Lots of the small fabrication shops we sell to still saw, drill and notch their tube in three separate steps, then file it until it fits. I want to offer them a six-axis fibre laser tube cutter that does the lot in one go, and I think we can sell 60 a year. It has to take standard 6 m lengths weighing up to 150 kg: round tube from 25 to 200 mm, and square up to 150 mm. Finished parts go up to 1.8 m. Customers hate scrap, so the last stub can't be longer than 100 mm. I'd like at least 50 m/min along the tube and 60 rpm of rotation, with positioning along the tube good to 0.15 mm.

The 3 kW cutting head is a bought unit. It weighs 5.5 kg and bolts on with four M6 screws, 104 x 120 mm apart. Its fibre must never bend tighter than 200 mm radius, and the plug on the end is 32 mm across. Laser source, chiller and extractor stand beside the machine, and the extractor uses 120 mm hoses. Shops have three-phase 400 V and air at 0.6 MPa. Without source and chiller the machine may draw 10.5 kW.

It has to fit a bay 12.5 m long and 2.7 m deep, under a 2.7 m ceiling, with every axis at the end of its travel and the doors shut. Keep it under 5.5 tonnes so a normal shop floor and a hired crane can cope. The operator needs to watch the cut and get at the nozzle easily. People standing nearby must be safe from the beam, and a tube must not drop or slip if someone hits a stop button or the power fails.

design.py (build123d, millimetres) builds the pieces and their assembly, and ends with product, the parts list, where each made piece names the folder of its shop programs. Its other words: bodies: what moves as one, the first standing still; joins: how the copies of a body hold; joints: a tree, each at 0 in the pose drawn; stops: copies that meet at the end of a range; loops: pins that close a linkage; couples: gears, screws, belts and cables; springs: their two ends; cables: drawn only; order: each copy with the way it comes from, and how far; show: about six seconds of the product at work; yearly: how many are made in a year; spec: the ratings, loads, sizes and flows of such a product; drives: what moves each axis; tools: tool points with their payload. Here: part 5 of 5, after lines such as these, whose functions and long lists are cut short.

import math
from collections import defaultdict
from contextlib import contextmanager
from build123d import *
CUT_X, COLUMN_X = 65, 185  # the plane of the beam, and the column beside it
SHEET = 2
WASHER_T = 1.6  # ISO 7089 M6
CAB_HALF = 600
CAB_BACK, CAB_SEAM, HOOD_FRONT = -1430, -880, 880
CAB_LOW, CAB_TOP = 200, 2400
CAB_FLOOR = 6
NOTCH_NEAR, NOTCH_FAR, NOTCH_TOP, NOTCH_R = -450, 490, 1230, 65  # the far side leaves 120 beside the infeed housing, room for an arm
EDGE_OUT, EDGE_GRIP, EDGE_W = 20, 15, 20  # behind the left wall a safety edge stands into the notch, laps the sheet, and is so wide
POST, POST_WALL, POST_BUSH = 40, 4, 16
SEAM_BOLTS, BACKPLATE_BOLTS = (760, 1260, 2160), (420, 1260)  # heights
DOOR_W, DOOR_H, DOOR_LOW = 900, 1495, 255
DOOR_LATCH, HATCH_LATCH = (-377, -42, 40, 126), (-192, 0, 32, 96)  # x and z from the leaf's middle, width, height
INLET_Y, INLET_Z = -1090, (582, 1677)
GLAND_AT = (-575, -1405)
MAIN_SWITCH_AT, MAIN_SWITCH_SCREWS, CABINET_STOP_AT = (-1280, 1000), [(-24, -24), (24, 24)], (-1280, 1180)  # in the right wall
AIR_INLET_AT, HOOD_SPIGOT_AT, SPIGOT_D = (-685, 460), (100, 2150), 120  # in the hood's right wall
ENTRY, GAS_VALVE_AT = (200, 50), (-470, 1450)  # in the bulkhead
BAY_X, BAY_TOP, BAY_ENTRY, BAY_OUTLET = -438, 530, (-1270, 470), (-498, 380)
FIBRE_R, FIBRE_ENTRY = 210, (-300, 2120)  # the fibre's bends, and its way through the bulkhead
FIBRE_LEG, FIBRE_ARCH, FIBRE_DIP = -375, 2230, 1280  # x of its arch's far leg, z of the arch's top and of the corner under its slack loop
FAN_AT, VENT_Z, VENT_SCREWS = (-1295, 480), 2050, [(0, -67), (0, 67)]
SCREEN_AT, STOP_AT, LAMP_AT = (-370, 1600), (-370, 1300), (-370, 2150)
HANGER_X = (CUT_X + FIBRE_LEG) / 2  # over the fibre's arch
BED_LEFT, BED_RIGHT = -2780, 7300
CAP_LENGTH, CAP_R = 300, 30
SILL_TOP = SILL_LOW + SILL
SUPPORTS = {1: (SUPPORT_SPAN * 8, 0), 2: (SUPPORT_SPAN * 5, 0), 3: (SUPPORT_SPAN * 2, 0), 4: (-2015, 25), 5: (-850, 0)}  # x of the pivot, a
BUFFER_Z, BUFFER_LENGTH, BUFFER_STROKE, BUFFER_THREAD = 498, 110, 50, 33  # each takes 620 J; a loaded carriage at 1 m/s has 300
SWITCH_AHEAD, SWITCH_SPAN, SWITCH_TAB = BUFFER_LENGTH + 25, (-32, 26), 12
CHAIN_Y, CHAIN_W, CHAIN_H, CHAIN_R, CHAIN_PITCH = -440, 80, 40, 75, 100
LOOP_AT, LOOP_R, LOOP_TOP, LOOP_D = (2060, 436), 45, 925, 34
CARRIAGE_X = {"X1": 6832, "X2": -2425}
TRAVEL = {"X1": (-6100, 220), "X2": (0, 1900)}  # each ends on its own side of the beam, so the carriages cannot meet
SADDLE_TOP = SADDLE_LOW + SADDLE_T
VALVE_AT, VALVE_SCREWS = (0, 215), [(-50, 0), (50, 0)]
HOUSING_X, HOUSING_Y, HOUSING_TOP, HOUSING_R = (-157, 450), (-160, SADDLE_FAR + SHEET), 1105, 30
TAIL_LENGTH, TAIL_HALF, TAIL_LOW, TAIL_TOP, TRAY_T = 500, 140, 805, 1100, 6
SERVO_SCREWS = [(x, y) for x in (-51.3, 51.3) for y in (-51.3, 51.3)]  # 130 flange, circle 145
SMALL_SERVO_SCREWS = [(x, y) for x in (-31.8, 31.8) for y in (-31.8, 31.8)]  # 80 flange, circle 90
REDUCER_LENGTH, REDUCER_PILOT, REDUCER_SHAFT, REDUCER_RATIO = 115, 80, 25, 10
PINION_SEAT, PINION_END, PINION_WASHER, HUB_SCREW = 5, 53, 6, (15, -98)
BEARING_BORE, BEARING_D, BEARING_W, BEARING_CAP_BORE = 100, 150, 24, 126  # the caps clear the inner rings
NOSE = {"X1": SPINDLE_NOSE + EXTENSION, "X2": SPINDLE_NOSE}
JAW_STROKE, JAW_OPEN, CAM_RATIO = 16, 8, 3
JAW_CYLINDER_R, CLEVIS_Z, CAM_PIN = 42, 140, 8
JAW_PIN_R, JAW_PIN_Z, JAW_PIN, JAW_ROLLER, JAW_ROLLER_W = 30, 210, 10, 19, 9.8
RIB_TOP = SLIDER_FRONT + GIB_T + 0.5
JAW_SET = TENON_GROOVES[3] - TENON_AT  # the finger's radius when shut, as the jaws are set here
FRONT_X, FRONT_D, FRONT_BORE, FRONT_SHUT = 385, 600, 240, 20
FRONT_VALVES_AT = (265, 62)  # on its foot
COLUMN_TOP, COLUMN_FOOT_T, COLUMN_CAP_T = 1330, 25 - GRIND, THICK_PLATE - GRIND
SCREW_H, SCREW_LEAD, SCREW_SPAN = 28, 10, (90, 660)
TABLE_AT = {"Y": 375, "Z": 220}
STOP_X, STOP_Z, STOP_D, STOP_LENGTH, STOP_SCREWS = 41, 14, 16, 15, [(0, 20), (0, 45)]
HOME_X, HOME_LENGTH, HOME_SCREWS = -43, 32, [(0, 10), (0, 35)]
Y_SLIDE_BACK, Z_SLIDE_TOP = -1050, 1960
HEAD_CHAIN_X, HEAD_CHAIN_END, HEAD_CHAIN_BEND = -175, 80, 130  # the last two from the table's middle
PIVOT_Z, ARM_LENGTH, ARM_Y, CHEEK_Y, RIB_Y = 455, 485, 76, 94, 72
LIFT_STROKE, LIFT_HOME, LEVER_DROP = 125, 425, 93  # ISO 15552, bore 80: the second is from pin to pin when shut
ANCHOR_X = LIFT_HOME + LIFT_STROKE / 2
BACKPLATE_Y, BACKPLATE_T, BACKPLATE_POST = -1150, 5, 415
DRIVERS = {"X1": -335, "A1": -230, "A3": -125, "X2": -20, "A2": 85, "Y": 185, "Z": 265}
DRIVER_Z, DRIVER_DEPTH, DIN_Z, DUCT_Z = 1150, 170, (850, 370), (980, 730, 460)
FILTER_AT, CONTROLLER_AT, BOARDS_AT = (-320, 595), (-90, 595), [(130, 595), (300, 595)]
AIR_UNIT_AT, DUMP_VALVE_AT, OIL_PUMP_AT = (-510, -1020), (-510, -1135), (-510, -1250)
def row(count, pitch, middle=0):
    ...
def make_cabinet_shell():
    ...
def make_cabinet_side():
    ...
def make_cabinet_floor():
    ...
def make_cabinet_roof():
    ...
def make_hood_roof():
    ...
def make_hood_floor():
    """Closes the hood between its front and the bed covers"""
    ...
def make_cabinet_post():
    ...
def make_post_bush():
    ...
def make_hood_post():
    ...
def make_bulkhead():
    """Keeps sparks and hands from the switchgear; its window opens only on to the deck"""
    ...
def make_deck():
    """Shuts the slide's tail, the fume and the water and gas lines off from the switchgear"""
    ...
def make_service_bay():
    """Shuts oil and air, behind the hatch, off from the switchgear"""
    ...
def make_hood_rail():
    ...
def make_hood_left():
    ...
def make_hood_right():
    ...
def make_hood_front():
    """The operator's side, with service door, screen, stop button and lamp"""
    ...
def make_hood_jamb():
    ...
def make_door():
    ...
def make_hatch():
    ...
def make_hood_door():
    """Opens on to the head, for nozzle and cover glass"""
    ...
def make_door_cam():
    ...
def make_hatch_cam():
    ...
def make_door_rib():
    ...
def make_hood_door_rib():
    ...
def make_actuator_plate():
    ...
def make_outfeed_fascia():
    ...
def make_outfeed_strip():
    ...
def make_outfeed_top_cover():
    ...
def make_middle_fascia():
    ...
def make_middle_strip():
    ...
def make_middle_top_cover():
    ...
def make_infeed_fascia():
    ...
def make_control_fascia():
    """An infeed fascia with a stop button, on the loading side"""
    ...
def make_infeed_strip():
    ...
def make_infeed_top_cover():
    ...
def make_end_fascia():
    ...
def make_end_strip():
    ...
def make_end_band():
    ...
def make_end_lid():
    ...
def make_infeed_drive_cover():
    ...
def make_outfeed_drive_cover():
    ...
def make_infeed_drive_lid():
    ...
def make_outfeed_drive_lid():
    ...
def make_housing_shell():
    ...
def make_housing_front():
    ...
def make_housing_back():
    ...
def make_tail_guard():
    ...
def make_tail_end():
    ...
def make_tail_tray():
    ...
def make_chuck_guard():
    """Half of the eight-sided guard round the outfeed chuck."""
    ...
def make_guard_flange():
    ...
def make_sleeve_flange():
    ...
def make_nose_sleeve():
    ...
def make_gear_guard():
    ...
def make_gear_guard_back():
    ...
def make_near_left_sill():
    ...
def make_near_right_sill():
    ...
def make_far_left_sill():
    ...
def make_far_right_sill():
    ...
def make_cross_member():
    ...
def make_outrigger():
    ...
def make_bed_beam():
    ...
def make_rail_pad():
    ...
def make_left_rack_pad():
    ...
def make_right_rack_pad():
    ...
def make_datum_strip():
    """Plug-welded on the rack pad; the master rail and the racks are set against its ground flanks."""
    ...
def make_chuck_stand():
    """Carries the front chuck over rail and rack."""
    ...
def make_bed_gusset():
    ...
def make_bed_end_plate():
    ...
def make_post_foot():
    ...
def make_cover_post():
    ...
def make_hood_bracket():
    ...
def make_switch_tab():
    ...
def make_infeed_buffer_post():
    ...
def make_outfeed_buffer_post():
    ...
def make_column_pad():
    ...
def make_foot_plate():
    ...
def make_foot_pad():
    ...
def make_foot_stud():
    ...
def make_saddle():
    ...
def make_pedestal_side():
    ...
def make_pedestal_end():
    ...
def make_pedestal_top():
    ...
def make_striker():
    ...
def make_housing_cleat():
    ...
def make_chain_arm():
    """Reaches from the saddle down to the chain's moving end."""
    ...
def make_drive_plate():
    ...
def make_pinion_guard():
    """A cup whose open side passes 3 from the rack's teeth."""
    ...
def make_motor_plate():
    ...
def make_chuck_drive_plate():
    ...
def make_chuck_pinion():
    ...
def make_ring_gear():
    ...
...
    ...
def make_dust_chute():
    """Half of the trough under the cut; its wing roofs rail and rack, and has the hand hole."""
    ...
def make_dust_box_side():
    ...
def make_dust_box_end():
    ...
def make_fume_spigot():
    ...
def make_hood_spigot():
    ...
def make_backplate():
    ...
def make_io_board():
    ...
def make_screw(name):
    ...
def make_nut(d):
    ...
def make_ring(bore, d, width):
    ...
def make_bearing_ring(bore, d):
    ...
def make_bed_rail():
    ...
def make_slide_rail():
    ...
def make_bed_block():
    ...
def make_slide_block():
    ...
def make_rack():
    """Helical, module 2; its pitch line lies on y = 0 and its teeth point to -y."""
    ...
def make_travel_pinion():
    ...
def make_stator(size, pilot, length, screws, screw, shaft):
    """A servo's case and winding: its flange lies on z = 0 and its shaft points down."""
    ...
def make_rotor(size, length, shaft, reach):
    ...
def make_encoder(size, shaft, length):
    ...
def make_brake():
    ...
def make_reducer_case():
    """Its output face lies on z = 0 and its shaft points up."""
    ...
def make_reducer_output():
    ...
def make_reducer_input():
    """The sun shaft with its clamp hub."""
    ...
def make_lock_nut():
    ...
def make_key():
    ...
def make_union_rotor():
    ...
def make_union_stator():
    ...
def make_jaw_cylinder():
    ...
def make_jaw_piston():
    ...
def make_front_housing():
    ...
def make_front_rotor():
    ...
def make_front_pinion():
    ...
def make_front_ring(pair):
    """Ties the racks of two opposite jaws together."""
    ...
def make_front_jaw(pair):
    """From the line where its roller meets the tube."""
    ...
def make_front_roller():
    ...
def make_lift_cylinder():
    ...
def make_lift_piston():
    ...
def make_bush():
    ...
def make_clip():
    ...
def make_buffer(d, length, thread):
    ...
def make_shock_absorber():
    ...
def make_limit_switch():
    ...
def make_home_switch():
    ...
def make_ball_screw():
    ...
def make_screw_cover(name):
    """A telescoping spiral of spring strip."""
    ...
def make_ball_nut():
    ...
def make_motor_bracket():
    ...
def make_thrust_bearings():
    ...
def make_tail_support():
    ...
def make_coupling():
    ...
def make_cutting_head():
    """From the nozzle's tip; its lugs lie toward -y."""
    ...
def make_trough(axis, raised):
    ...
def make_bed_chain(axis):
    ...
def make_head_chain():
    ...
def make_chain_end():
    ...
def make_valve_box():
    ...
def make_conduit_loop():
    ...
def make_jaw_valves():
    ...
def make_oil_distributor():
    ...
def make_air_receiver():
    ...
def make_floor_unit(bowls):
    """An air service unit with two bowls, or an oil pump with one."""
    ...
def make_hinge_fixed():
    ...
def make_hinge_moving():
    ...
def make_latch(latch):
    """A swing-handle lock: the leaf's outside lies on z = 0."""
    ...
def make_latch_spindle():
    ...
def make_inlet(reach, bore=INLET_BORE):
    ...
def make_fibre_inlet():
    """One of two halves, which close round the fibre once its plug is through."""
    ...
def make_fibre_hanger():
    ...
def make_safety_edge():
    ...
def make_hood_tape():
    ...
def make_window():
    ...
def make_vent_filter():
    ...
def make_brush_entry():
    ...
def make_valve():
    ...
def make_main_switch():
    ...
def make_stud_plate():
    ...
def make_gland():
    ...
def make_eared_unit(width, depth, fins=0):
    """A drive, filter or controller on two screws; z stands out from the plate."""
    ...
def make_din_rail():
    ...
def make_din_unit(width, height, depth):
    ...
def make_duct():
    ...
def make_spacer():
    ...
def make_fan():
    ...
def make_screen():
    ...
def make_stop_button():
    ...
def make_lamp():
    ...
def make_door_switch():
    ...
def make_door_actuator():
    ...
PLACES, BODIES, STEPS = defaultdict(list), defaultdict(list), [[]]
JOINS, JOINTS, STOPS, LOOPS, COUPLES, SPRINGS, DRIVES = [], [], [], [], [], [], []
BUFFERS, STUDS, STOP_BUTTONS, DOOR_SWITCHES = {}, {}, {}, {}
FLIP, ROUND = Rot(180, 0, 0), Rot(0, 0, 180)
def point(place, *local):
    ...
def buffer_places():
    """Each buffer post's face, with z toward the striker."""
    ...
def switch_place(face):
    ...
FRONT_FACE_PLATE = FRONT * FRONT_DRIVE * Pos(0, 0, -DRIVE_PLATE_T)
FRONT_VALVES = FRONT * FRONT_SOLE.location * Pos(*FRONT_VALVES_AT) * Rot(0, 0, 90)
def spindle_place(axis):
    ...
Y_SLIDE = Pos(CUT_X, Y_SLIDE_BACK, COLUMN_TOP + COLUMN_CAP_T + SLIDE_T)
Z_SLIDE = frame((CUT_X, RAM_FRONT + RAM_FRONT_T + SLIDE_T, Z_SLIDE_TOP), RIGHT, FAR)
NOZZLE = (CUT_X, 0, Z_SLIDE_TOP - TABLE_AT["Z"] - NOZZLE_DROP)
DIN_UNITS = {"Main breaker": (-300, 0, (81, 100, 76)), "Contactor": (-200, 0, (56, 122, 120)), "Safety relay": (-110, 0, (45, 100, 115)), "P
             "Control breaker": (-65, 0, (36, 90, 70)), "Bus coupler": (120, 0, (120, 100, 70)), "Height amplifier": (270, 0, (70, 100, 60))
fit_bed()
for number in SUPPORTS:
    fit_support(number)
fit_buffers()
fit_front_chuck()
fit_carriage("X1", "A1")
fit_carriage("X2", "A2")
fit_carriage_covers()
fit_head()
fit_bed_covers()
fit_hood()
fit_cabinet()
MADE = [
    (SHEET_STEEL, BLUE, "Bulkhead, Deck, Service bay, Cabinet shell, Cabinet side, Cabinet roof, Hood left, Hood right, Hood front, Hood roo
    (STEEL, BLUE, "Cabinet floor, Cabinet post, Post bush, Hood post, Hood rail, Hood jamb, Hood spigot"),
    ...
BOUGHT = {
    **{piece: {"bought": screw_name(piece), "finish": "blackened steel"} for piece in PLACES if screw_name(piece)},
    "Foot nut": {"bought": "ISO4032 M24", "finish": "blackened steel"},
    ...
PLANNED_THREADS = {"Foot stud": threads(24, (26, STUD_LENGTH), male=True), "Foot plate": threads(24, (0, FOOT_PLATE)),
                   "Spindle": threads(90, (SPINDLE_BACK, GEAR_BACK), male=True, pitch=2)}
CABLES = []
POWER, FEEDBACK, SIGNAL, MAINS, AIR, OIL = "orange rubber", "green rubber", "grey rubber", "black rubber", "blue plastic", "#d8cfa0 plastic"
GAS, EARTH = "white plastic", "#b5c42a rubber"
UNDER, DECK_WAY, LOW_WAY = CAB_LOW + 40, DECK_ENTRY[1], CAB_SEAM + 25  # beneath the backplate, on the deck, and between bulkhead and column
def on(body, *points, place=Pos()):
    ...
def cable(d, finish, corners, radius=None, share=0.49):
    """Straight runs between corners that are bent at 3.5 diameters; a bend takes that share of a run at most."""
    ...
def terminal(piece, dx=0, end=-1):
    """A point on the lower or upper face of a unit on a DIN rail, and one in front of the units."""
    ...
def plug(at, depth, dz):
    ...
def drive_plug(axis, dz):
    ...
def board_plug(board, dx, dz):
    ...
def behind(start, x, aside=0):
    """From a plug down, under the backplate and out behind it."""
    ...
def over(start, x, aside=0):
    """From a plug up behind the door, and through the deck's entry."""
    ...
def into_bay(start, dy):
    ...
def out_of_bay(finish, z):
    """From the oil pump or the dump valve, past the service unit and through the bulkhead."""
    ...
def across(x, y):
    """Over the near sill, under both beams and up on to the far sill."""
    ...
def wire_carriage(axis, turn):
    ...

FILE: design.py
def wire_front_chuck():
    motor = FRONT_FACE_PLATE * Pos(0, 0, -REDUCER_LENGTH) * FLIP * ROUND
    for d, finish, dz, aside, x, out, along in ((12, POWER, -50, 0, 440, 83, 100), (8, FEEDBACK, 0, 25, 455, 66, 139)):
        cable(d, finish, on("frame", *behind(drive_plug("A3", dz), x, aside), (x, -600, 300), (x, -580, 780), (x, -400, 900)) + on("frame", (out + 70, 0, along), (out, 0, along), place=motor))
    for d, finish, lead, x, dx in ((7, SIGNAL, behind(board_plug(1, -33, -30), -100), -100, -15), (10, AIR, [*out_of_bay(AIR, 322), (-78, LOW_WAY, 322)], -78, 15)):
        inlet = point(FRONT_VALVES, dx, -35, 22)
        cable(d, finish, on("frame", *lead, *across(x, 400)[:-1], (x, 400, 345 + dx), (inlet[0], 400, 345 + dx), (inlet[0], 400, inlet[2]), inlet))
    for x in row(4, 18):
        cable(6, AIR, on("frame", (x, 35, 15), (x, FRONT_VALVES_AT[0] - 200, 15), place=FRONT_VALVES))


def wire_head():
    x, y, low = CUT_X + HEAD_CHAIN_X, Y_SLIDE_BACK + TABLE_AT["Y"], COLUMN_TOP + COLUMN_CAP_T + CHAIN_H / 2
    top, bend, inlet = low + 2 * CHAIN_R, y - HEAD_CHAIN_BEND - CHAIN_R, (-CAB_HALF - 20, INLET_Y, INLET_Z[1])

    def socket(body, slide, out, along):
        return on(body, (-out - 90, -12 - along, SCREW_H), (-out, -12 - along, SCREW_H), place=slide)

    def from_inlet(dy, dz, lane):
        return [(inlet[0], inlet[1] + dy, inlet[2] + dz), (lane, inlet[1] + dy, inlet[2] + dz)]

    def down_from_inlet(dy, dz, lane):
        return [*from_inlet(dy, dz, lane), (lane, -1000, low)]

    def gas_port(dx):
        return (GAS_VALVE_AT[0] + dx, CAB_SEAM + 50, low), (GAS_VALVE_AT[0] + dx, CAB_SEAM + 50, GAS_VALVE_AT[1] - 25)

    def head_port(dx, dy):
        """A free loop of 900 lets the head sink its whole stroke."""
        return on("Y", (x + dx, -200 + dy, 1750), (x + 40 + dx, dy, 1950), (x + 40 + dx, dy, 2200)) + on("Z", (dx, dy, 930), (dx, dy, 392), place=Pos(*NOZZLE))

    def home_switch(body, slide, axis):
        return on(body, (-150, 40, 70), (HOME_X - 3, 40, 70), (HOME_X - 3, 40, 13), (HOME_X - 3, home_at(axis)[1] - HOME_LENGTH, 13), place=slide)

    cable(4, SIGNAL, on("frame", *over(terminal("Signal terminals", 60), -232)) + home_switch("frame", Y_SLIDE, "Y"))
    for dy, lane, start in ((9, -324, terminal("Safety relay", 12, 1)), (-9, -332, terminal("Bus coupler", -30, 1))):
        cable(5, SIGNAL, on("frame", *over(start, lane), *from_inlet(dy, 5, lane)[::-1]))
    cable(6, GAS, on("frame", *down_from_inlet(0, -9, -385), (-385, CAB_SEAM + 50, low), *gas_port(12)))
    cable(5, SIGNAL, on("frame", *over(terminal("Bus coupler", 20), -315), (-315, CAB_SEAM + 80, low), (-315, CAB_SEAM + 80, GAS_VALVE_AT[1]), (GAS_VALVE_AT[0] + 25, CAB_SEAM + 80, GAS_VALVE_AT[1])))
    for d, finish, dz, aside, lane, out, along in ((9, POWER, -50, 20, -222, 58, 80), (7, FEEDBACK, 0, 0, -211, 46, 119)):
        cable(d, finish, on("frame", *over(drive_plug("Y", dz), lane, aside)[:-1], (lane, Y_SLIDE_BACK - 12 - along, DECK_WAY)) + socket("frame", Y_SLIDE, out, along))
    lines = [(9, POWER, -28, over(drive_plug("Z", -50), -242, 20), socket("Y", Z_SLIDE, 58, 80)), (7, FEEDBACK, -19, over(drive_plug("Z", 0), -253), socket("Y", Z_SLIDE, 46, 159)),
             (5, SIGNAL, -12, over(board_plug(0, 44, -30), -262), socket("Y", Z_SLIDE, 54, 125)), (7, SIGNAL, -4, over(terminal("Height amplifier", 20), -271), head_port(-31, -22)),
             (6, AIR, 5, down_from_inlet(-7, -4, -290), head_port(-31, 22)), (6, AIR, 13, down_from_inlet(7, -4, -300), head_port(31, 22)), (6, GAS, 22, gas_port(-12)[::-1], head_port(31, -22)),
             (4, SIGNAL, 29, over(terminal("Signal terminals", 72), -280), home_switch("Y", Z_SLIDE, "Z"))]
    for d, finish, lane, lead, end in lines:
        mouth = y + HEAD_CHAIN_END + 110 + lane
        chain = [(lead[-1][0], mouth, low), (x + lane, mouth, low), (x + lane, bend, low), (x + lane, bend, top)]
        cable(d, finish, on("frame", *lead, *chain) + on("Y", (x + lane, y, top), (x + lane, y + 200, top)) + end, radius=CHAIN_R - 5)
    # The fibre's arch stands beside the slide and goes with the head, on the balancer; the slack loop between bulkhead and arch gives both strokes
    (x, z), level = FIBRE_ENTRY, inlet[2] + 6
    lead = on("frame", (inlet[0], INLET_Y, level), (x, INLET_Y, level), (x, INLET_Y, z), (x, CAB_SEAM + 100, z))
    arch = on("Z", (FIBRE_LEG, 0, FIBRE_DIP), (FIBRE_LEG, 0, FIBRE_ARCH), (CUT_X, 0, FIBRE_ARCH), (CUT_X, 0, NOZZLE[2] + 550))
    cable(10, "yellow rubber", lead + arch, radius=FIBRE_R, share=1)
    cable(2, "steel", on("frame", (HANGER_X, 0, CAB_TOP - SHEET - POST - 80)) + on("Z", (HANGER_X, 0, FIBRE_ARCH + 5)))


def wire_cabinet():
    def link(d, finish, a, b):
        cable(d, finish, on("frame", *a, *b[::-1]))

    def to_hood_front(start, x, y):
        return [*over(start, x), (x, -1000, DECK_WAY + 60), (x, -1000, 2330), (x, y, 2330)]

    cable(18, MAINS, on("frame", (-CAB_HALF - 80, INLET_Y, INLET_Z[0]), (-320, INLET_Y, INLET_Z[0]), (-320, INLET_Y + 20, UNDER - 15), (-320, BACKPLATE_Y - 150, UNDER - 15), *terminal("Terminal strip", -130)[::-1]))
    cable(6, EARTH, on("frame", (*GLAND_AT, CAB_LOW - 22), (*GLAND_AT, UNDER), (-520, -1355, UNDER), (-520, -1355, BAY_ENTRY[1]), *into_bay(terminal("Terminal strip", -145), -85)[::-1]))
    for dz, end in ((-10, terminal("Terminal strip", -60, 1)), (10, terminal("Main breaker", 25))):
        (y, z), front = MAIN_SWITCH_AT, BACKPLATE_Y - 190
        link(12, MAINS, [(CAB_HALF - 60, y, z + dz), (470 - dz, y, z + dz), (470 - dz, front, end[0][2]), (end[0][0], front, end[0][2])], end[:1])
    earth = terminal("Terminal strip", -100)
    to_hood = [*behind(earth, -170), (-170, CAB_SEAM + 80, UNDER + 15)]
    ways = {"cabinet": earth, "bulkhead": behind(earth, -380), "bed": to_hood, "hood": to_hood,
            "door": [*earth, (earth[1][0], CAB_BACK + 70, UNDER), (520, CAB_BACK + 70, UNDER)], "hatch": [*into_bay(earth, -70), (-560, BAY_ENTRY[0] - 70, BAY_ENTRY[1])],
            "hood door": [*to_hood_front(earth, -340, 760), (-150, 760, 2330), (-150, 760, 1050)]}
    for name, run in ways.items():
        cable(6, EARTH, on("frame", *run) + STUDS[name][name == "hatch":])
    cable(5, "black plastic", STUDS["floor strap"][1:] + on("frame", (-310, CAB_BACK + 45, UNDER)) + STUDS["door strap"][1:])  # the check strap is taut at 100 degrees
    (x, y), height = AIR_UNIT_AT, AIR_INLET_AT[1]
    cable(12, AIR, on("frame", (CAB_HALF + 20, *AIR_INLET_AT), (530, *AIR_INLET_AT), (530, LOW_WAY, height), (BAY_OUTLET[0], LOW_WAY, height), (BAY_OUTLET[0], y + 95, height), (BAY_OUTLET[0], y + 95, 380), (BAY_OUTLET[0], y + 45, 380)))
    cable(12, AIR, on("frame", (x, y - 45, 380), (*DUMP_VALVE_AT, 380), (*DUMP_VALVE_AT, CAB_LOW + CAB_FLOOR + 90)))
    link(12, MAINS, terminal("Main breaker", -25, 1), plug(FILTER_AT, 90, 45))
    link(12, MAINS, plug(FILTER_AT, 90, -50), terminal("Contactor"))
    for k, axis in enumerate(DRIVERS):
        start = terminal("Contactor", 8 * k - 20, 1)
        link(8, MAINS, (start[0], (start[0][0], BACKPLATE_Y - 215, start[0][2])), drive_plug(axis, 45))
    link(7, MAINS, terminal("Main breaker", 25, 1), terminal("Control breaker", 0, 1))
    link(7, MAINS, terminal("Control breaker"), terminal("Power supply", -20, 1))
    for board in range(len(BOARDS_AT)):
        link(5, SIGNAL, terminal("Safety relay", 6 + 12 * board), board_plug(board, -44, 30))
        link(8, SIGNAL, terminal("Bus coupler", 30 + 12 * board), board_plug(board, 30, 30))
    link(5, SIGNAL, terminal("Safety relay", -18, 1), terminal("Contactor", 26, 1))
    torque_off = [terminal("Safety relay", 0, 1), *[drive_plug(axis, 20) for axis in DRIVERS]]
    for a, b in zip(torque_off, torque_off[1:]):
        link(5, "yellow rubber", a, b)
    cable(5, "yellow rubber", on("frame", *into_bay(terminal("Safety relay", -18), 60), (-535, BAY_ENTRY[0] + 60, BAY_ENTRY[1]), (-530, DUMP_VALVE_AT[1] - 20, 420), (-530, DUMP_VALVE_AT[1] - 20, CAB_LOW + CAB_FLOOR + 90)))
    link(5, SIGNAL, terminal("Safety relay", -12), terminal("Contactor", 20))
    for k, load in enumerate((terminal("Safety relay", 12), plug(CONTROLLER_AT, 80, 45), terminal("Signal terminals", -130, 1), terminal("Bus coupler", -45), terminal("Height amplifier", -20))):
        link(5, SIGNAL, terminal("Power supply", 10 * k - 25), load)
    link(8, SIGNAL, terminal("Bus coupler", 0), terminal("Signal terminals", -50, 1))
    bus = [plug(CONTROLLER_AT, 80, 0), terminal("Bus coupler", 0, 1), terminal("Height amplifier", 0, 1), *[drive_plug(axis, 8) for axis in reversed(DRIVERS)]]
    for a, b in zip(bus, bus[1:]):
        link(5, FEEDBACK, a, b)
    link(5, SIGNAL, terminal("Safety relay", -12, 1), [(-DOOR_W / 2 + 65, CAB_BACK + 55, SEAM_BOLTS[1]), (-DOOR_W / 2 + 100, CAB_BACK + 55, SEAM_BOLTS[1]), (-DOOR_W / 2 + 100, CAB_BACK + 55, 1000)])
    for k, (start, (x, z), depth) in enumerate(((terminal("Safety relay", 0), STOP_AT, 45), (plug(CONTROLLER_AT, 80, -50), SCREEN_AT, 0), (terminal("Signal terminals", -130), LAMP_AT, 0))):
        y = HOOD_FRONT - 150 + 20 * k
        cable(7, SIGNAL, on("frame", *to_hood_front(start, x - 18 + 9 * k, y), (x, y, z), (x, HOOD_FRONT - depth, z)))
    switch = point(DOOR_SWITCHES["Hood door"][1], 3, 40, 25)
    cable(5, SIGNAL, on("frame", *to_hood_front(terminal("Safety relay", -6, 1), -348, 700), (switch[0], 700, 2330), (switch[0], 700, switch[2]), switch))
    edge = (SHEET + EDGE_W - CAB_HALF, -300, NOTCH_TOP + 5)
    cable(4, SIGNAL, on("frame", *to_hood_front(terminal("Safety relay", 3, 1), -361, -700), (-540, -700, 2330), (-540, *edge[1:]), edge))
    stop = STOP_BUTTONS["cabinet"]
    link(5, SIGNAL, terminal("Safety relay", 18, 1), [stop, (480, *stop[1:]), (480, BACKPLATE_Y - 200, 940)])
    link(5, SIGNAL, terminal("Signal terminals", 130), [(CAB_HALF - 40, FAN_AT[0] - 50, FAN_AT[1] - 50), (500, FAN_AT[0] - 50, FAN_AT[1] - 50)])
    for start, lane, dx in ((terminal("Signal terminals", -110), -50, 0), (board_plug(1, 44, -30), -60, -12)):
        x, y = OIL_PUMP_AT[0] + dx, OIL_PUMP_AT[1]
        cable(5, SIGNAL, on("frame", *into_bay(start, lane), (x, y - 70, 380), (x, y - 45, 380)))

def wire_bed():
    low, box = SILL_TOP + 12, (LOOP_AT[0] - 90, LOOP_AT[1])
    for k, (_, _, face) in enumerate(buffer_places()):
        back, plug_in = (point(switch_place(face), 0, 0, SWITCH_SPAN[0] - drop) for drop in (45, 0))
        cable(4, SIGNAL, on("frame", *behind(terminal("Signal terminals", 12 * k), -130 - 6 * k), *across(-130 - 6 * k, 480 + 2 * k), (back[0], 480 + 2 * k, low), back, plug_in))
    cable(7, SIGNAL, on("frame", *behind(board_plug(1, 9, -30), -110), *across(-110, box[1] + 20), (box[0], box[1] + 20, low)))
    cable(10, AIR, on("frame", *out_of_bay(AIR, 309), (-90, LOW_WAY, 309), *across(-90, box[1]), (*box, low)))
    for k, name in enumerate(("left", "right", "loading 1", "loading 2")):
        (x, y, z), lane, height = STOP_BUTTONS[name], -156 - 6 * k, low + 10 + 6 * k
        before = x - math.copysign(40, x)
        end = [(x, 487, height), (x, y - 40, z - 60), (x, y - 40, z)] if y > 1 else [(before, 487, height), (before, 330, z - 25), (before, 0, z - 25), (before, 0, z)]
        cable(5, SIGNAL, on("frame", *behind(terminal("Safety relay", 6 * k - 9), lane), *across(lane, 487)[:-1], (lane, 487, height), *end, (x, y, z)))
    cable(5, FEEDBACK, on("frame", *behind(drive_plug("X1", -8), -120, 35), *across(-120, box[1] + 30), (box[0], box[1] + 30, low)))
    for number, (x, _) in SUPPORTS.items():
        for k, (cap, finish) in enumerate(((60, AIR), (265, AIR), (280, SIGNAL))):
            side, port = math.copysign(1, x - LOOP_AT[0]), (x + ANCHOR_X - cap, 47, PIVOT_Z - LEVER_DROP)
            lane, z = box[1] - 34 + 7 * (number % 2), low + 40 + 8 * k
            run = (LOOP_AT[0] + side * 90, lane, z), (port[0], lane, z), (port[0], 330, SILL_TOP - 40), (port[0], 110, SILL_TOP - 40), (port[0], 110, port[2])
            cable(6, finish, on("frame", *run) + on(f"lift barrel {number}", port))
    tank = HOUSING_X[1] + TAIL_LENGTH / 2 - 190
    cable(10, AIR, on("X1", (25, VALVE_AT[1] - 20, SADDLE_TOP + 65), (25, VALVE_AT[1] - 20, 720), (380, VALVE_AT[1], 720), (380, 0, TAIL_LOW + 103), (tank, 0, TAIL_LOW + 103), place=Pos(CARRIAGE_X["X1"], 0, 0)))


wire_carriage("X1", "A1")
wire_carriage("X2", "A2")
wire_front_chuck()
wire_head()
wire_cabinet()
wire_bed()


def copies(piece, shape):
    return [place * shape for place in PLACES[piece]]


if __name__ == "__main__":
    assembly = Compound(children=[
        *copies("Foot pad", make_foot_pad()),  # Foot pad
        *copies("Near left sill", make_near_left_sill()),  # Near left sill
        *copies("Near right sill", make_near_right_sill()),  # Near right sill
        *copies("Cross member", make_cross_member()),  # Cross member
        *copies("Far left sill", make_far_left_sill()),  # Far left sill
        *copies("Far right sill", make_far_right_sill()),  # Far right sill
        *copies("Outrigger", make_outrigger()),  # Outrigger
        *copies("Column pad", make_column_pad()),  # Column pad
        *copies("Stud plate", make_stud_plate()),  # Stud plate
        *copies("Foot plate", make_foot_plate()),  # Foot plate
        *copies("Bed beam", make_bed_beam()),  # Bed beam
        *copies("Bed gusset", make_bed_gusset()),  # Bed gusset
        *copies("Left rack pad", make_left_rack_pad()),  # Left rack pad
        *copies("Datum strip", make_datum_strip()),  # Datum strip
        *copies("Rail pad", make_rail_pad()),  # Rail pad
        *copies("Bed end plate", make_bed_end_plate()),  # Bed end plate
        *copies("Right rack pad", make_right_rack_pad()),  # Right rack pad
        *copies("Chuck stand", make_chuck_stand()),  # Chuck stand
        *copies("Infeed buffer post", make_infeed_buffer_post()),  # Infeed buffer post
        *copies("Switch tab", make_switch_tab()),  # Switch tab
        *copies("Outfeed buffer post", make_outfeed_buffer_post()),  # Outfeed buffer post
        *copies("Hood bracket", make_hood_bracket()),  # Hood bracket
        *copies("Post foot", make_post_foot()),  # Post foot
        *copies("Cover post", make_cover_post()),  # Cover post
        *copies("Foot stud", make_foot_stud()),  # Foot stud
        *copies("Foot nut", make_nut(24)),  # Foot nut
        *copies("Bed rail", make_bed_rail()),  # Bed rail
        *copies("Cap screw M8x30", make_screw("ISO4762 M8x30")),  # Cap screw M8x30
        *copies("Rack", make_rack()),  # Rack
        *copies("Cap screw M6x30", make_screw("ISO4762 M6x30")),  # Cap screw M6x30
        *copies("Dust chute", make_dust_chute()),  # Dust chute
        *copies("Dust box side", make_dust_box_side()),  # Dust box side
        *copies("Dust box end", make_dust_box_end()),  # Dust box end
        *copies("Fume spigot", make_fume_spigot()),  # Fume spigot
        *copies("Infeed guide trough", make_trough("X1", 0)),  # Infeed guide trough
        *copies("Infeed support trough", make_trough("X1", 1)),  # Infeed support trough
        *copies("Cap screw M6x10", make_screw("ISO4762 M6x10")),  # Cap screw M6x10
        *copies("Outfeed guide trough", make_trough("X2", 0)),  # Outfeed guide trough
        *copies("Outfeed support trough", make_trough("X2", 1)),  # Outfeed support trough
        *copies("Support base", make_support_base()),  # Support base
        *copies("Pivot lug", make_pivot_lug()),  # Pivot lug
        *copies("Anchor lug", make_anchor_lug()),  # Anchor lug
        *copies("Support rib", make_support_rib()),  # Support rib
        *copies("Lift cylinder", make_lift_cylinder()),  # Lift cylinder
        *copies("Lift piston", make_lift_piston()),  # Lift piston
        *copies("Support hub", make_support_hub()),  # Support hub
        *copies("Support lever", make_support_lever()),  # Support lever
        *copies("Support arm", make_support_arm()),  # Support arm
        *copies("Bush", make_bush()),  # Bush
        *copies("Support roller", make_support_roller()),  # Support roller
        *copies("Roller pin", make_roller_pin()),  # Roller pin
        *copies("E-clip", make_clip()),  # E-clip
        *copies("Pivot pin", make_pivot_pin()),  # Pivot pin
        *copies("Anchor pin", make_anchor_pin()),  # Anchor pin
        *copies("Clevis pin", make_clevis_pin()),  # Clevis pin
        *copies("Washer M16", make_ring(17, 30, ROD_WASHER)),  # Washer M16
        *copies("Cap screw M8x20", make_screw("ISO4762 M8x20")),  # Cap screw M8x20
        *copies("Buffer", make_shock_absorber()),  # Buffer
        *copies("Buffer nut", make_ring(BUFFER_THREAD, 41, 8)),  # Buffer nut
        *copies("Limit switch", make_limit_switch()),  # Limit switch
        *copies("Front chuck housing", make_front_housing()),  # Front chuck housing
        *copies("Front chuck rotor", make_front_rotor()),  # Front chuck rotor
        *copies("Front chuck rear ring", make_front_ring(0)),  # Front chuck rear ring
        *copies("Front chuck rear jaw", make_front_jaw(0)),  # Front chuck rear jaw
        *copies("Front chuck roller", make_front_roller()),  # Front chuck roller
        *copies("Front chuck front ring", make_front_ring(1)),  # Front chuck front ring
        *copies("Front chuck front jaw", make_front_jaw(1)),  # Front chuck front jaw
        *copies("Cap screw M12x55", make_screw("ISO4762 M12x55")),  # Cap screw M12x55
        *copies("Jaw valves", make_jaw_valves()),  # Jaw valves
        *copies("Cap screw M6x14", make_screw("ISO4762 M6x14")),  # Cap screw M6x14
        *copies("Chuck drive plate", make_chuck_drive_plate()),  # Chuck drive plate
        *copies("Reducer case", make_reducer_case()),  # Reducer case
        *copies("Reducer output", make_reducer_output()),  # Reducer output
        *copies("Reducer input", make_reducer_input()),  # Reducer input
        *copies("Flat screw M8x30", make_screw("ISO10642 M8x30")),  # Flat screw M8x30
        *copies("Front chuck pinion", make_front_pinion()),  # Front chuck pinion
        *copies("Shaft washer", make_ring(10.5, 32, PINION_WASHER)),  # Shaft washer
        *copies("Button screw M10x25", make_screw("ISO7380 M10x25")),  # Button screw M10x25
        *copies("Chuck servo stator", make_stator(130, 110, 125, SERVO_SCREWS, 8, 22)),  # Chuck servo stator
        *copies("Chuck servo rotor", make_rotor(130, 125, 22, 55)),  # Chuck servo rotor
        *copies("Chuck servo encoder", make_encoder(130, 22, 30)),  # Chuck servo encoder
        *copies("Cap screw M8x25", make_screw("ISO4762 M8x25")),  # Cap screw M8x25
        *copies("Cap screw M5x16", make_screw("ISO4762 M5x16")),  # Cap screw M5x16
        *copies("Cap screw M10x35", make_screw("ISO4762 M10x35")),  # Cap screw M10x35
        *copies("Infeed chain", make_bed_chain("X1")),  # Infeed chain
        *copies("Infeed chain end", make_chain_end()),  # Infeed chain end
        *copies("Bed block", make_bed_block()),  # Bed block
        *copies("Saddle", make_saddle()),  # Saddle
        *copies("Pedestal side", make_pedestal_side()),  # Pedestal side
        *copies("Pedestal end", make_pedestal_end()),  # Pedestal end
        *copies("Pedestal top", make_pedestal_top()),  # Pedestal top
        *copies("Striker", make_striker()),  # Striker
        *copies("Cap screw M12x45", make_screw("ISO4762 M12x45")),  # Cap screw M12x45
        *copies("Cap screw M10x40", make_screw("ISO4762 M10x40")),  # Cap screw M10x40
        *copies("Drive plate", make_drive_plate()),  # Drive plate
        *copies("Travel pinion", make_travel_pinion()),  # Travel pinion
        *copies("Travel servo stator", make_stator(130, 110, 125, SERVO_SCREWS, 8, 22)),  # Travel servo stator
        *copies("Travel servo rotor", make_rotor(130, 125, 22, 55)),  # Travel servo rotor
        *copies("Travel servo encoder", make_encoder(130, 22, 30)),  # Travel servo encoder
        *copies("Pinion guard", make_pinion_guard()),  # Pinion guard
        *copies("Washer M6", make_ring(6.4, 12, WASHER_T)),  # Washer M6
        *copies("Button screw M6x20", make_screw("ISO7380 M6x20")),  # Button screw M6x20
        *copies("Oil distributor", make_oil_distributor()),  # Oil distributor
        *copies("Chuck base", make_chuck_base()),  # Chuck base
        *copies("Spindle", make_spindle()),  # Spindle
        *copies("Spindle bearing outer", make_bearing_ring(124.06, BEARING_D)),  # Spindle bearing outer
        *copies("Spindle bearing inner", make_bearing_ring(BEARING_BORE, 124)),  # Spindle bearing inner
        *copies("Bearing spacer", make_bearing_spacer()),  # Bearing spacer
        *copies("Sleeve flange", make_sleeve_flange()),  # Sleeve flange
        *copies("Nose sleeve", make_nose_sleeve()),  # Nose sleeve
        *copies("Spindle extension", make_spindle_extension()),  # Spindle extension
        *copies("Cap screw M8x35", make_screw("ISO4762 M8x35")),  # Cap screw M8x35
        *copies("Gear key", make_key()),  # Gear key
        *copies("Base dowel", make_ring(0, 8, 40)),  # Base dowel
        *copies("Motor plate", make_motor_plate()),  # Motor plate
        *copies("Flat screw M8x35", make_screw("ISO10642 M8x35")),  # Flat screw M8x35
        *copies("Chuck pinion", make_chuck_pinion()),  # Chuck pinion
        *copies("Ring gear", make_ring_gear()),  # Ring gear
        *copies("Lock nut", make_lock_nut()),  # Lock nut
        *copies("Union stator", make_union_stator()),  # Union stator
        *copies("Union rotor", make_union_rotor()),  # Union rotor
        *copies("Cap screw M5x14", make_screw("ISO4762 M5x14")),  # Cap screw M5x14
        *copies("Gear guard", make_gear_guard()),  # Gear guard
        *copies("Gear guard back", make_gear_guard_back()),  # Gear guard back
        *copies("Cap screw M5x10", make_screw("ISO4762 M5x10")),  # Cap screw M5x10
        *copies("Button screw M5x10", make_screw("ISO7380 M5x10")),  # Button screw M5x10
        *copies("Chuck back", make_chuck_back()),  # Chuck back
        *copies("Jaw cylinder", make_jaw_cylinder()),  # Jaw cylinder
        *copies("Jaw piston", make_jaw_piston()),  # Jaw piston
        *copies("Rear cam plate", make_rear_cam_plate()),  # Rear cam plate
        *copies("Cam pin", make_ring(5, CAM_PIN + 0.06, 20)),  # Cam pin
        *copies("Front cam plate", make_front_cam_plate()),  # Front cam plate
        *copies("Jaw roller", make_ring(JAW_PIN + 0.04, JAW_ROLLER, JAW_ROLLER_W)),  # Jaw roller
        *copies("Chuck barrel", make_chuck_barrel()),  # Chuck barrel
        *copies("Chuck body", make_chuck_body()),  # Chuck body
        *copies("Jaw slider", make_jaw_slider()),  # Jaw slider
        *copies("Jaw pin", make_ring(0, JAW_PIN + 0.01, 32)),  # Jaw pin
        *copies("Gib plate", make_gib_plate()),  # Gib plate
        *copies("Jaw", make_jaw()),  # Jaw
        *copies("Cap screw M8x200", make_screw("ISO4762 M8x200")),  # Cap screw M8x200
        *copies("Chain arm", make_chain_arm()),  # Chain arm
        *copies("Outfeed chain", make_bed_chain("X2")),  # Outfeed chain
        *copies("Outfeed chain end", make_chain_end()),  # Outfeed chain end
        *copies("Guard flange", make_guard_flange()),  # Guard flange
        *copies("Housing shell", make_housing_shell()),  # Housing shell
        *copies("Housing front", make_housing_front()),  # Housing front
        *copies("Housing back", make_housing_back()),  # Housing back
        *copies("Housing cleat", make_housing_cleat()),  # Housing cleat
        *copies("Tail guard", make_tail_guard()),  # Tail guard
        *copies("Tail end", make_tail_end()),  # Tail end
        *copies("Tail tray", make_tail_tray()),  # Tail tray
        *copies("Air receiver", make_air_receiver()),  # Air receiver
        *copies("Button screw M5x8", make_screw("ISO7380 M5x8")),  # Button screw M5x8
        *copies("Chuck guard", make_chuck_guard()),  # Chuck guard
        *copies("Button screw M4x10", make_screw("ISO7380 M4x10")),  # Button screw M4x10
        *copies("Infeed drive cover", make_infeed_drive_cover()),  # Infeed drive cover
        *copies("Infeed drive lid", make_infeed_drive_lid()),  # Infeed drive lid
        *copies("Outfeed drive cover", make_outfeed_drive_cover()),  # Outfeed drive cover
        *copies("Outfeed drive lid", make_outfeed_drive_lid()),  # Outfeed drive lid
        *copies("Column foot", make_column_foot()),  # Column foot
        *copies("Column", make_column()),  # Column
        *copies("Column cap", make_column_cap()),  # Column cap
        *copies("Column gusset", make_column_gusset()),  # Column gusset
        *copies("Cap screw M16x45", make_screw("ISO4762 M16x45")),  # Cap screw M16x45
        *copies("Slide base", make_slide_base()),  # Slide base
        *copies("Slide rail", make_slide_rail()),  # Slide rail
        *copies("Cap screw M5x20", make_screw("ISO4762 M5x20")),  # Cap screw M5x20
        *copies("Slide block", make_slide_block()),  # Slide block
        *copies("Motor bracket", make_motor_bracket()),  # Motor bracket
        *copies("Thrust bearings", make_thrust_bearings()),  # Thrust bearings
        *copies("Cap screw M6x35", make_screw("ISO4762 M6x35")),  # Cap screw M6x35
        *copies("Ball screw", make_ball_screw()),  # Ball screw
        *copies("Ball nut", make_ball_nut()),  # Ball nut
        *copies("Nut block", make_nut_block()),  # Nut block
        *copies("Y inner screw cover", make_screw_cover("Y inner screw cover")),  # Y inner screw cover
        *copies("Y outer screw cover", make_screw_cover("Y outer screw cover")),  # Y outer screw cover
        *copies("Tail support", make_tail_support()),  # Tail support
        *copies("Tail bearing", make_ring(15, 22, 9)),  # Tail bearing
        *copies("Coupling", make_coupling()),  # Coupling
        *copies("Y servo stator", make_stator(80, 70, 105, SMALL_SERVO_SCREWS, 6, 19)),  # Y servo stator
        *copies("Y servo rotor", make_rotor(80, 105, 19, 35)),  # Y servo rotor
        *copies("Y servo encoder", make_encoder(80, 19, 30)),  # Y servo encoder
        *copies("Cap screw M6x20", make_screw("ISO4762 M6x20")),  # Cap screw M6x20
        *copies("Stop block", make_stop_block()),  # Stop block
        *copies("Rubber stop", make_buffer(STOP_D, STOP_LENGTH, 6)),  # Rubber stop
        *copies("Home switch", make_home_switch()),  # Home switch
        *copies("Table riser", make_table_riser()),  # Table riser
        *copies("Ram floor", make_ram_floor()),  # Ram floor
        *copies("Ram cheek", make_ram_cheek()),  # Ram cheek
        *copies("Ram front", make_ram_front()),  # Ram front
        *copies("Cap screw M5x40", make_screw("ISO4762 M5x40")),  # Cap screw M5x40
        *copies("Head chain", make_head_chain()),  # Head chain
        *copies("Head chain end", make_chain_end()),  # Head chain end
        *copies("Ram chain arm", make_ram_chain_arm()),  # Ram chain arm
        *copies("Cap screw M6x12", make_screw("ISO4762 M6x12")),  # Cap screw M6x12
        *copies("Z inner screw cover", make_screw_cover("Z inner screw cover")),  # Z inner screw cover
        *copies("Z outer screw cover", make_screw_cover("Z outer screw cover")),  # Z outer screw cover
        *copies("Z servo stator", make_stator(80, 70, 105, SMALL_SERVO_SCREWS, 6, 19)),  # Z servo stator
        *copies("Z servo rotor", make_rotor(80, 105, 19, 35)),  # Z servo rotor
        *copies("Z servo brake", make_brake()),  # Z servo brake
        *copies("Z servo encoder", make_encoder(80, 19, 30)),  # Z servo encoder
        *copies("Head table", make_head_table()),  # Head table
        *copies("Cap screw M5x45", make_screw("ISO4762 M5x45")),  # Cap screw M5x45
        *copies("Cutting head", make_cutting_head()),  # Cutting head
        *copies("Valve box", make_valve_box()),  # Valve box
        *copies("Conduit loop", make_conduit_loop()),  # Conduit loop
        *copies("Outfeed fascia", make_outfeed_fascia()),  # Outfeed fascia
        *copies("Outfeed strip", make_outfeed_strip()),  # Outfeed strip
        *copies("Outfeed top cover", make_outfeed_top_cover()),  # Outfeed top cover
        *copies("Button screw M6x12", make_screw("ISO7380 M6x12")),  # Button screw M6x12
        *copies("Infeed fascia", make_infeed_fascia()),  # Infeed fascia
        *copies("Infeed strip", make_infeed_strip()),  # Infeed strip
        *copies("Infeed top cover", make_infeed_top_cover()),  # Infeed top cover
        *copies("Middle fascia", make_middle_fascia()),  # Middle fascia
        *copies("Middle strip", make_middle_strip()),  # Middle strip
        *copies("Middle top cover", make_middle_top_cover()),  # Middle top cover
        *copies("Control fascia", make_control_fascia()),  # Control fascia
        *copies("Stop button", make_stop_button()),  # Stop button
        *copies("Stop button nut", make_ring(22, 30, 6)),  # Stop button nut
        *copies("End fascia", make_end_fascia()),  # End fascia
        *copies("End strip", make_end_strip()),  # End strip
        *copies("End band", make_end_band()),  # End band
        *copies("End lid", make_end_lid()),  # End lid
        *copies("Hood left", make_hood_left()),  # Hood left
        *copies("Hood front", make_hood_front()),  # Hood front
        *copies("Hood right", make_hood_right()),  # Hood right
        *copies("Hood spigot", make_hood_spigot()),  # Hood spigot
        *copies("Hood roof", make_hood_roof()),  # Hood roof
        *copies("Hood post", make_hood_post()),  # Hood post
        *copies("Hood rail", make_hood_rail()),  # Hood rail
        *copies("Hood floor", make_hood_floor()),  # Hood floor
        *copies("Hood jamb", make_hood_jamb()),  # Hood jamb
        *copies("Post bush", make_post_bush()),  # Post bush
        *copies("Hood door", make_hood_door()),  # Hood door
        *copies("Hood door rib", make_hood_door_rib()),  # Hood door rib
        *copies("Actuator plate", make_actuator_plate()),  # Actuator plate
        *copies("Hinge fixed", make_hinge_fixed()),  # Hinge fixed
        *copies("Hinge moving", make_hinge_moving()),  # Hinge moving
        *copies("Door latch", make_latch(DOOR_LATCH)),  # Door latch
        *copies("Door latch spindle", make_latch_spindle()),  # Door latch spindle
        *copies("Button screw M4x8", make_screw("ISO7380 M4x8")),  # Button screw M4x8
        *copies("Door cam", make_door_cam()),  # Door cam
        *copies("Door actuator", make_door_actuator()),  # Door actuator
        *copies("Cap screw M4x8", make_screw("ISO4762 M4x8")),  # Cap screw M4x8
        *copies("Door switch", make_door_switch()),  # Door switch
        *copies("Cap screw M8x16", make_screw("ISO4762 M8x16")),  # Cap screw M8x16
        *copies("Window", make_window()),  # Window
        *copies("Button screw M6x16", make_screw("ISO7380 M6x16")),  # Button screw M6x16
        *copies("Nut M6", make_nut(6)),  # Nut M6
        *copies("Screen", make_screen()),  # Screen
        *copies("Lamp", make_lamp()),  # Lamp
        *copies("Fibre hanger", make_fibre_hanger()),  # Fibre hanger
        *copies("Safety edge", make_safety_edge()),  # Safety edge
        *copies("Hood tape", make_hood_tape()),  # Hood tape
        *copies("Button screw M10x20", make_screw("ISO7380 M10x20")),  # Button screw M10x20
        *copies("Air inlet", make_inlet(0)),  # Air inlet
        *copies("Cap screw M6x16", make_screw("ISO4762 M6x16")),  # Cap screw M6x16
        *copies("Bulkhead", make_bulkhead()),  # Bulkhead
        *copies("Brush entry", make_brush_entry()),  # Brush entry
        *copies("Gas valve", make_valve()),  # Gas valve
        *copies("Cabinet shell", make_cabinet_shell()),  # Cabinet shell
        *copies("Cabinet side", make_cabinet_side()),  # Cabinet side
        *copies("Cabinet floor", make_cabinet_floor()),  # Cabinet floor
        *copies("Cabinet post", make_cabinet_post()),  # Cabinet post
        *copies("Door", make_door()),  # Door
        *copies("Door rib", make_door_rib()),  # Door rib
        *copies("Hatch", make_hatch()),  # Hatch
        *copies("Service bay", make_service_bay()),  # Service bay
        *copies("Deck", make_deck()),  # Deck
        *copies("Cabinet roof", make_cabinet_roof()),  # Cabinet roof
        *copies("Hatch latch", make_latch(HATCH_LATCH)),  # Hatch latch
        *copies("Hatch latch spindle", make_latch_spindle()),  # Hatch latch spindle
        *copies("Hatch cam", make_hatch_cam()),  # Hatch cam
        *copies("Supply inlet", make_inlet(80)),  # Supply inlet
        *copies("Fibre inlet", make_fibre_inlet()),  # Fibre inlet
        *copies("Main switch", make_main_switch()),  # Main switch
        *copies("Earth gland", make_gland()),  # Earth gland
        *copies("Fan", make_fan()),  # Fan
        *copies("Vent filter", make_vent_filter()),  # Vent filter
        *copies("Oil pump", make_floor_unit(1)),  # Oil pump
        *copies("Dump valve", make_valve()),  # Dump valve
        *copies("Air service unit", make_floor_unit(2)),  # Air service unit
        *copies("Backplate", make_backplate()),  # Backplate
        *copies("DIN rail", make_din_rail()),  # DIN rail
        *copies("Wiring duct", make_duct()),  # Wiring duct
        *copies("Button screw M5x6", make_screw("ISO7380 M5x6")),  # Button screw M5x6
        *copies("Large servo drive", make_eared_unit(90, DRIVER_DEPTH, 9)),  # Large servo drive
        *copies("Small servo drive", make_eared_unit(55, DRIVER_DEPTH, 5)),  # Small servo drive
        *copies("Mains filter", make_eared_unit(70, 90)),  # Mains filter
        *copies("Controller", make_eared_unit(230, 80, 25)),  # Controller
        *copies("Main breaker", make_din_unit(*DIN_UNITS["Main breaker"][2])),  # Main breaker
        *copies("Contactor", make_din_unit(*DIN_UNITS["Contactor"][2])),  # Contactor
        *copies("Safety relay", make_din_unit(*DIN_UNITS["Safety relay"][2])),  # Safety relay
        *copies("Power supply", make_din_unit(*DIN_UNITS["Power supply"][2])),  # Power supply
        *copies("Control breaker", make_din_unit(*DIN_UNITS["Control breaker"][2])),  # Control breaker
        *copies("Bus coupler", make_din_unit(*DIN_UNITS["Bus coupler"][2])),  # Bus coupler
        *copies("Height amplifier", make_din_unit(*DIN_UNITS["Height amplifier"][2])),  # Height amplifier
        *copies("Terminal strip", make_din_unit(*DIN_UNITS["Terminal strip"][2])),  # Terminal strip
        *copies("Signal terminals", make_din_unit(*DIN_UNITS["Signal terminals"][2])),  # Signal terminals
        *copies("Board spacer", make_spacer()),  # Board spacer
        *copies("IO board", make_io_board()),  # IO board
        *copies("Cap screw M3x8", make_screw("ISO4762 M3x8")),  # Cap screw M3x8
    ])

GRIPS = {turn: [f"{turn} grip 1", f"{turn} grip 2"] for turn in ("A1", "A2", "A3")}
TUBE_R = 39
GRIP, FRONT_GRIP = CAM_RATIO * (JAW_SET + JAW_OPEN - TUBE_R), TUBE_R - FRONT_BORE / 2


def lift(*numbers, angle=59):
    return {f"support {number}": angle - SUPPORTS[number][1] for number in numbers}


product = {
    "name": "Six-axis fibre laser tube cutting machine",
    "yearly": 60,
    "pieces": {
        **{piece: {"folder": piece.lower().replace(" ", "_"), "material": material, "finish": finish, **({"threads": PLANNED_THREADS[piece]} if piece in PLANNED_THREADS else {})}
           for material, finish, pieces in MADE for piece in pieces.split(", ")},
        **BOUGHT,
    },
    "bodies": dict(BODIES),
    "joins": JOINS,
    "joints": JOINTS,
    "stops": STOPS,
    "loops": LOOPS,
    "couples": COUPLES,
    "springs": SPRINGS,
    "drives": DRIVES,
    "tools": [{"on": "Cutting head-1", "at": NOZZLE, "payload_kg": 0}]  # the head is itself the tool
    + [{"on": f"Chuck body-{k}", "at": point(spindle_place(axis), 0, 0, NOSE[axis] + RIB_TOP + 40), "payload_kg": 150} for k, axis in enumerate(TRAVEL, 1)],
    "cables": CABLES,
    "order": STEPS[0],
    "show": [
        {"move": {**lift(1, 2, 3), **lift(4, angle=0), **dict.fromkeys(GRIPS["A1"], GRIP)}, "seconds": 0.8},
        {"move": {"X1": -300, "X2": 900, **dict.fromkeys(GRIPS["A3"], FRONT_GRIP)}, "seconds": 0.9},
        {"move": {"Z": 280, "X1": -600, "X2": 1600}, "seconds": 0.8},
        {"move": {"A1": 360, "A2": 360, "A3": 360, "Y": 30, **lift(1, angle=0), **dict.fromkeys(GRIPS["A2"], GRIP)}, "seconds": 1.2},
        {"move": {"X1": -1800, "X2": 400, "Y": 0, "Z": 200}, "seconds": 1.2},
        {"move": {"Z": 280, **lift(5), **lift(2, angle=0)}, "seconds": 0.8},
        {"move": {"A1": 720, "A2": 720, "A3": 720}, "seconds": 1},
        {"move": {"Z": 0, "Y": -120, "X1": -3300, "X2": 0}, "seconds": 1.5},
    ],
    "spec": {"grams": 4600000, "size": [CARRIAGE_X["X1"] + HOUSING_X[1] + TAIL_LENGTH - BED_LEFT + CAP_LENGTH, None, CAB_TOP], "volts": 400, "watts": 10500},
}
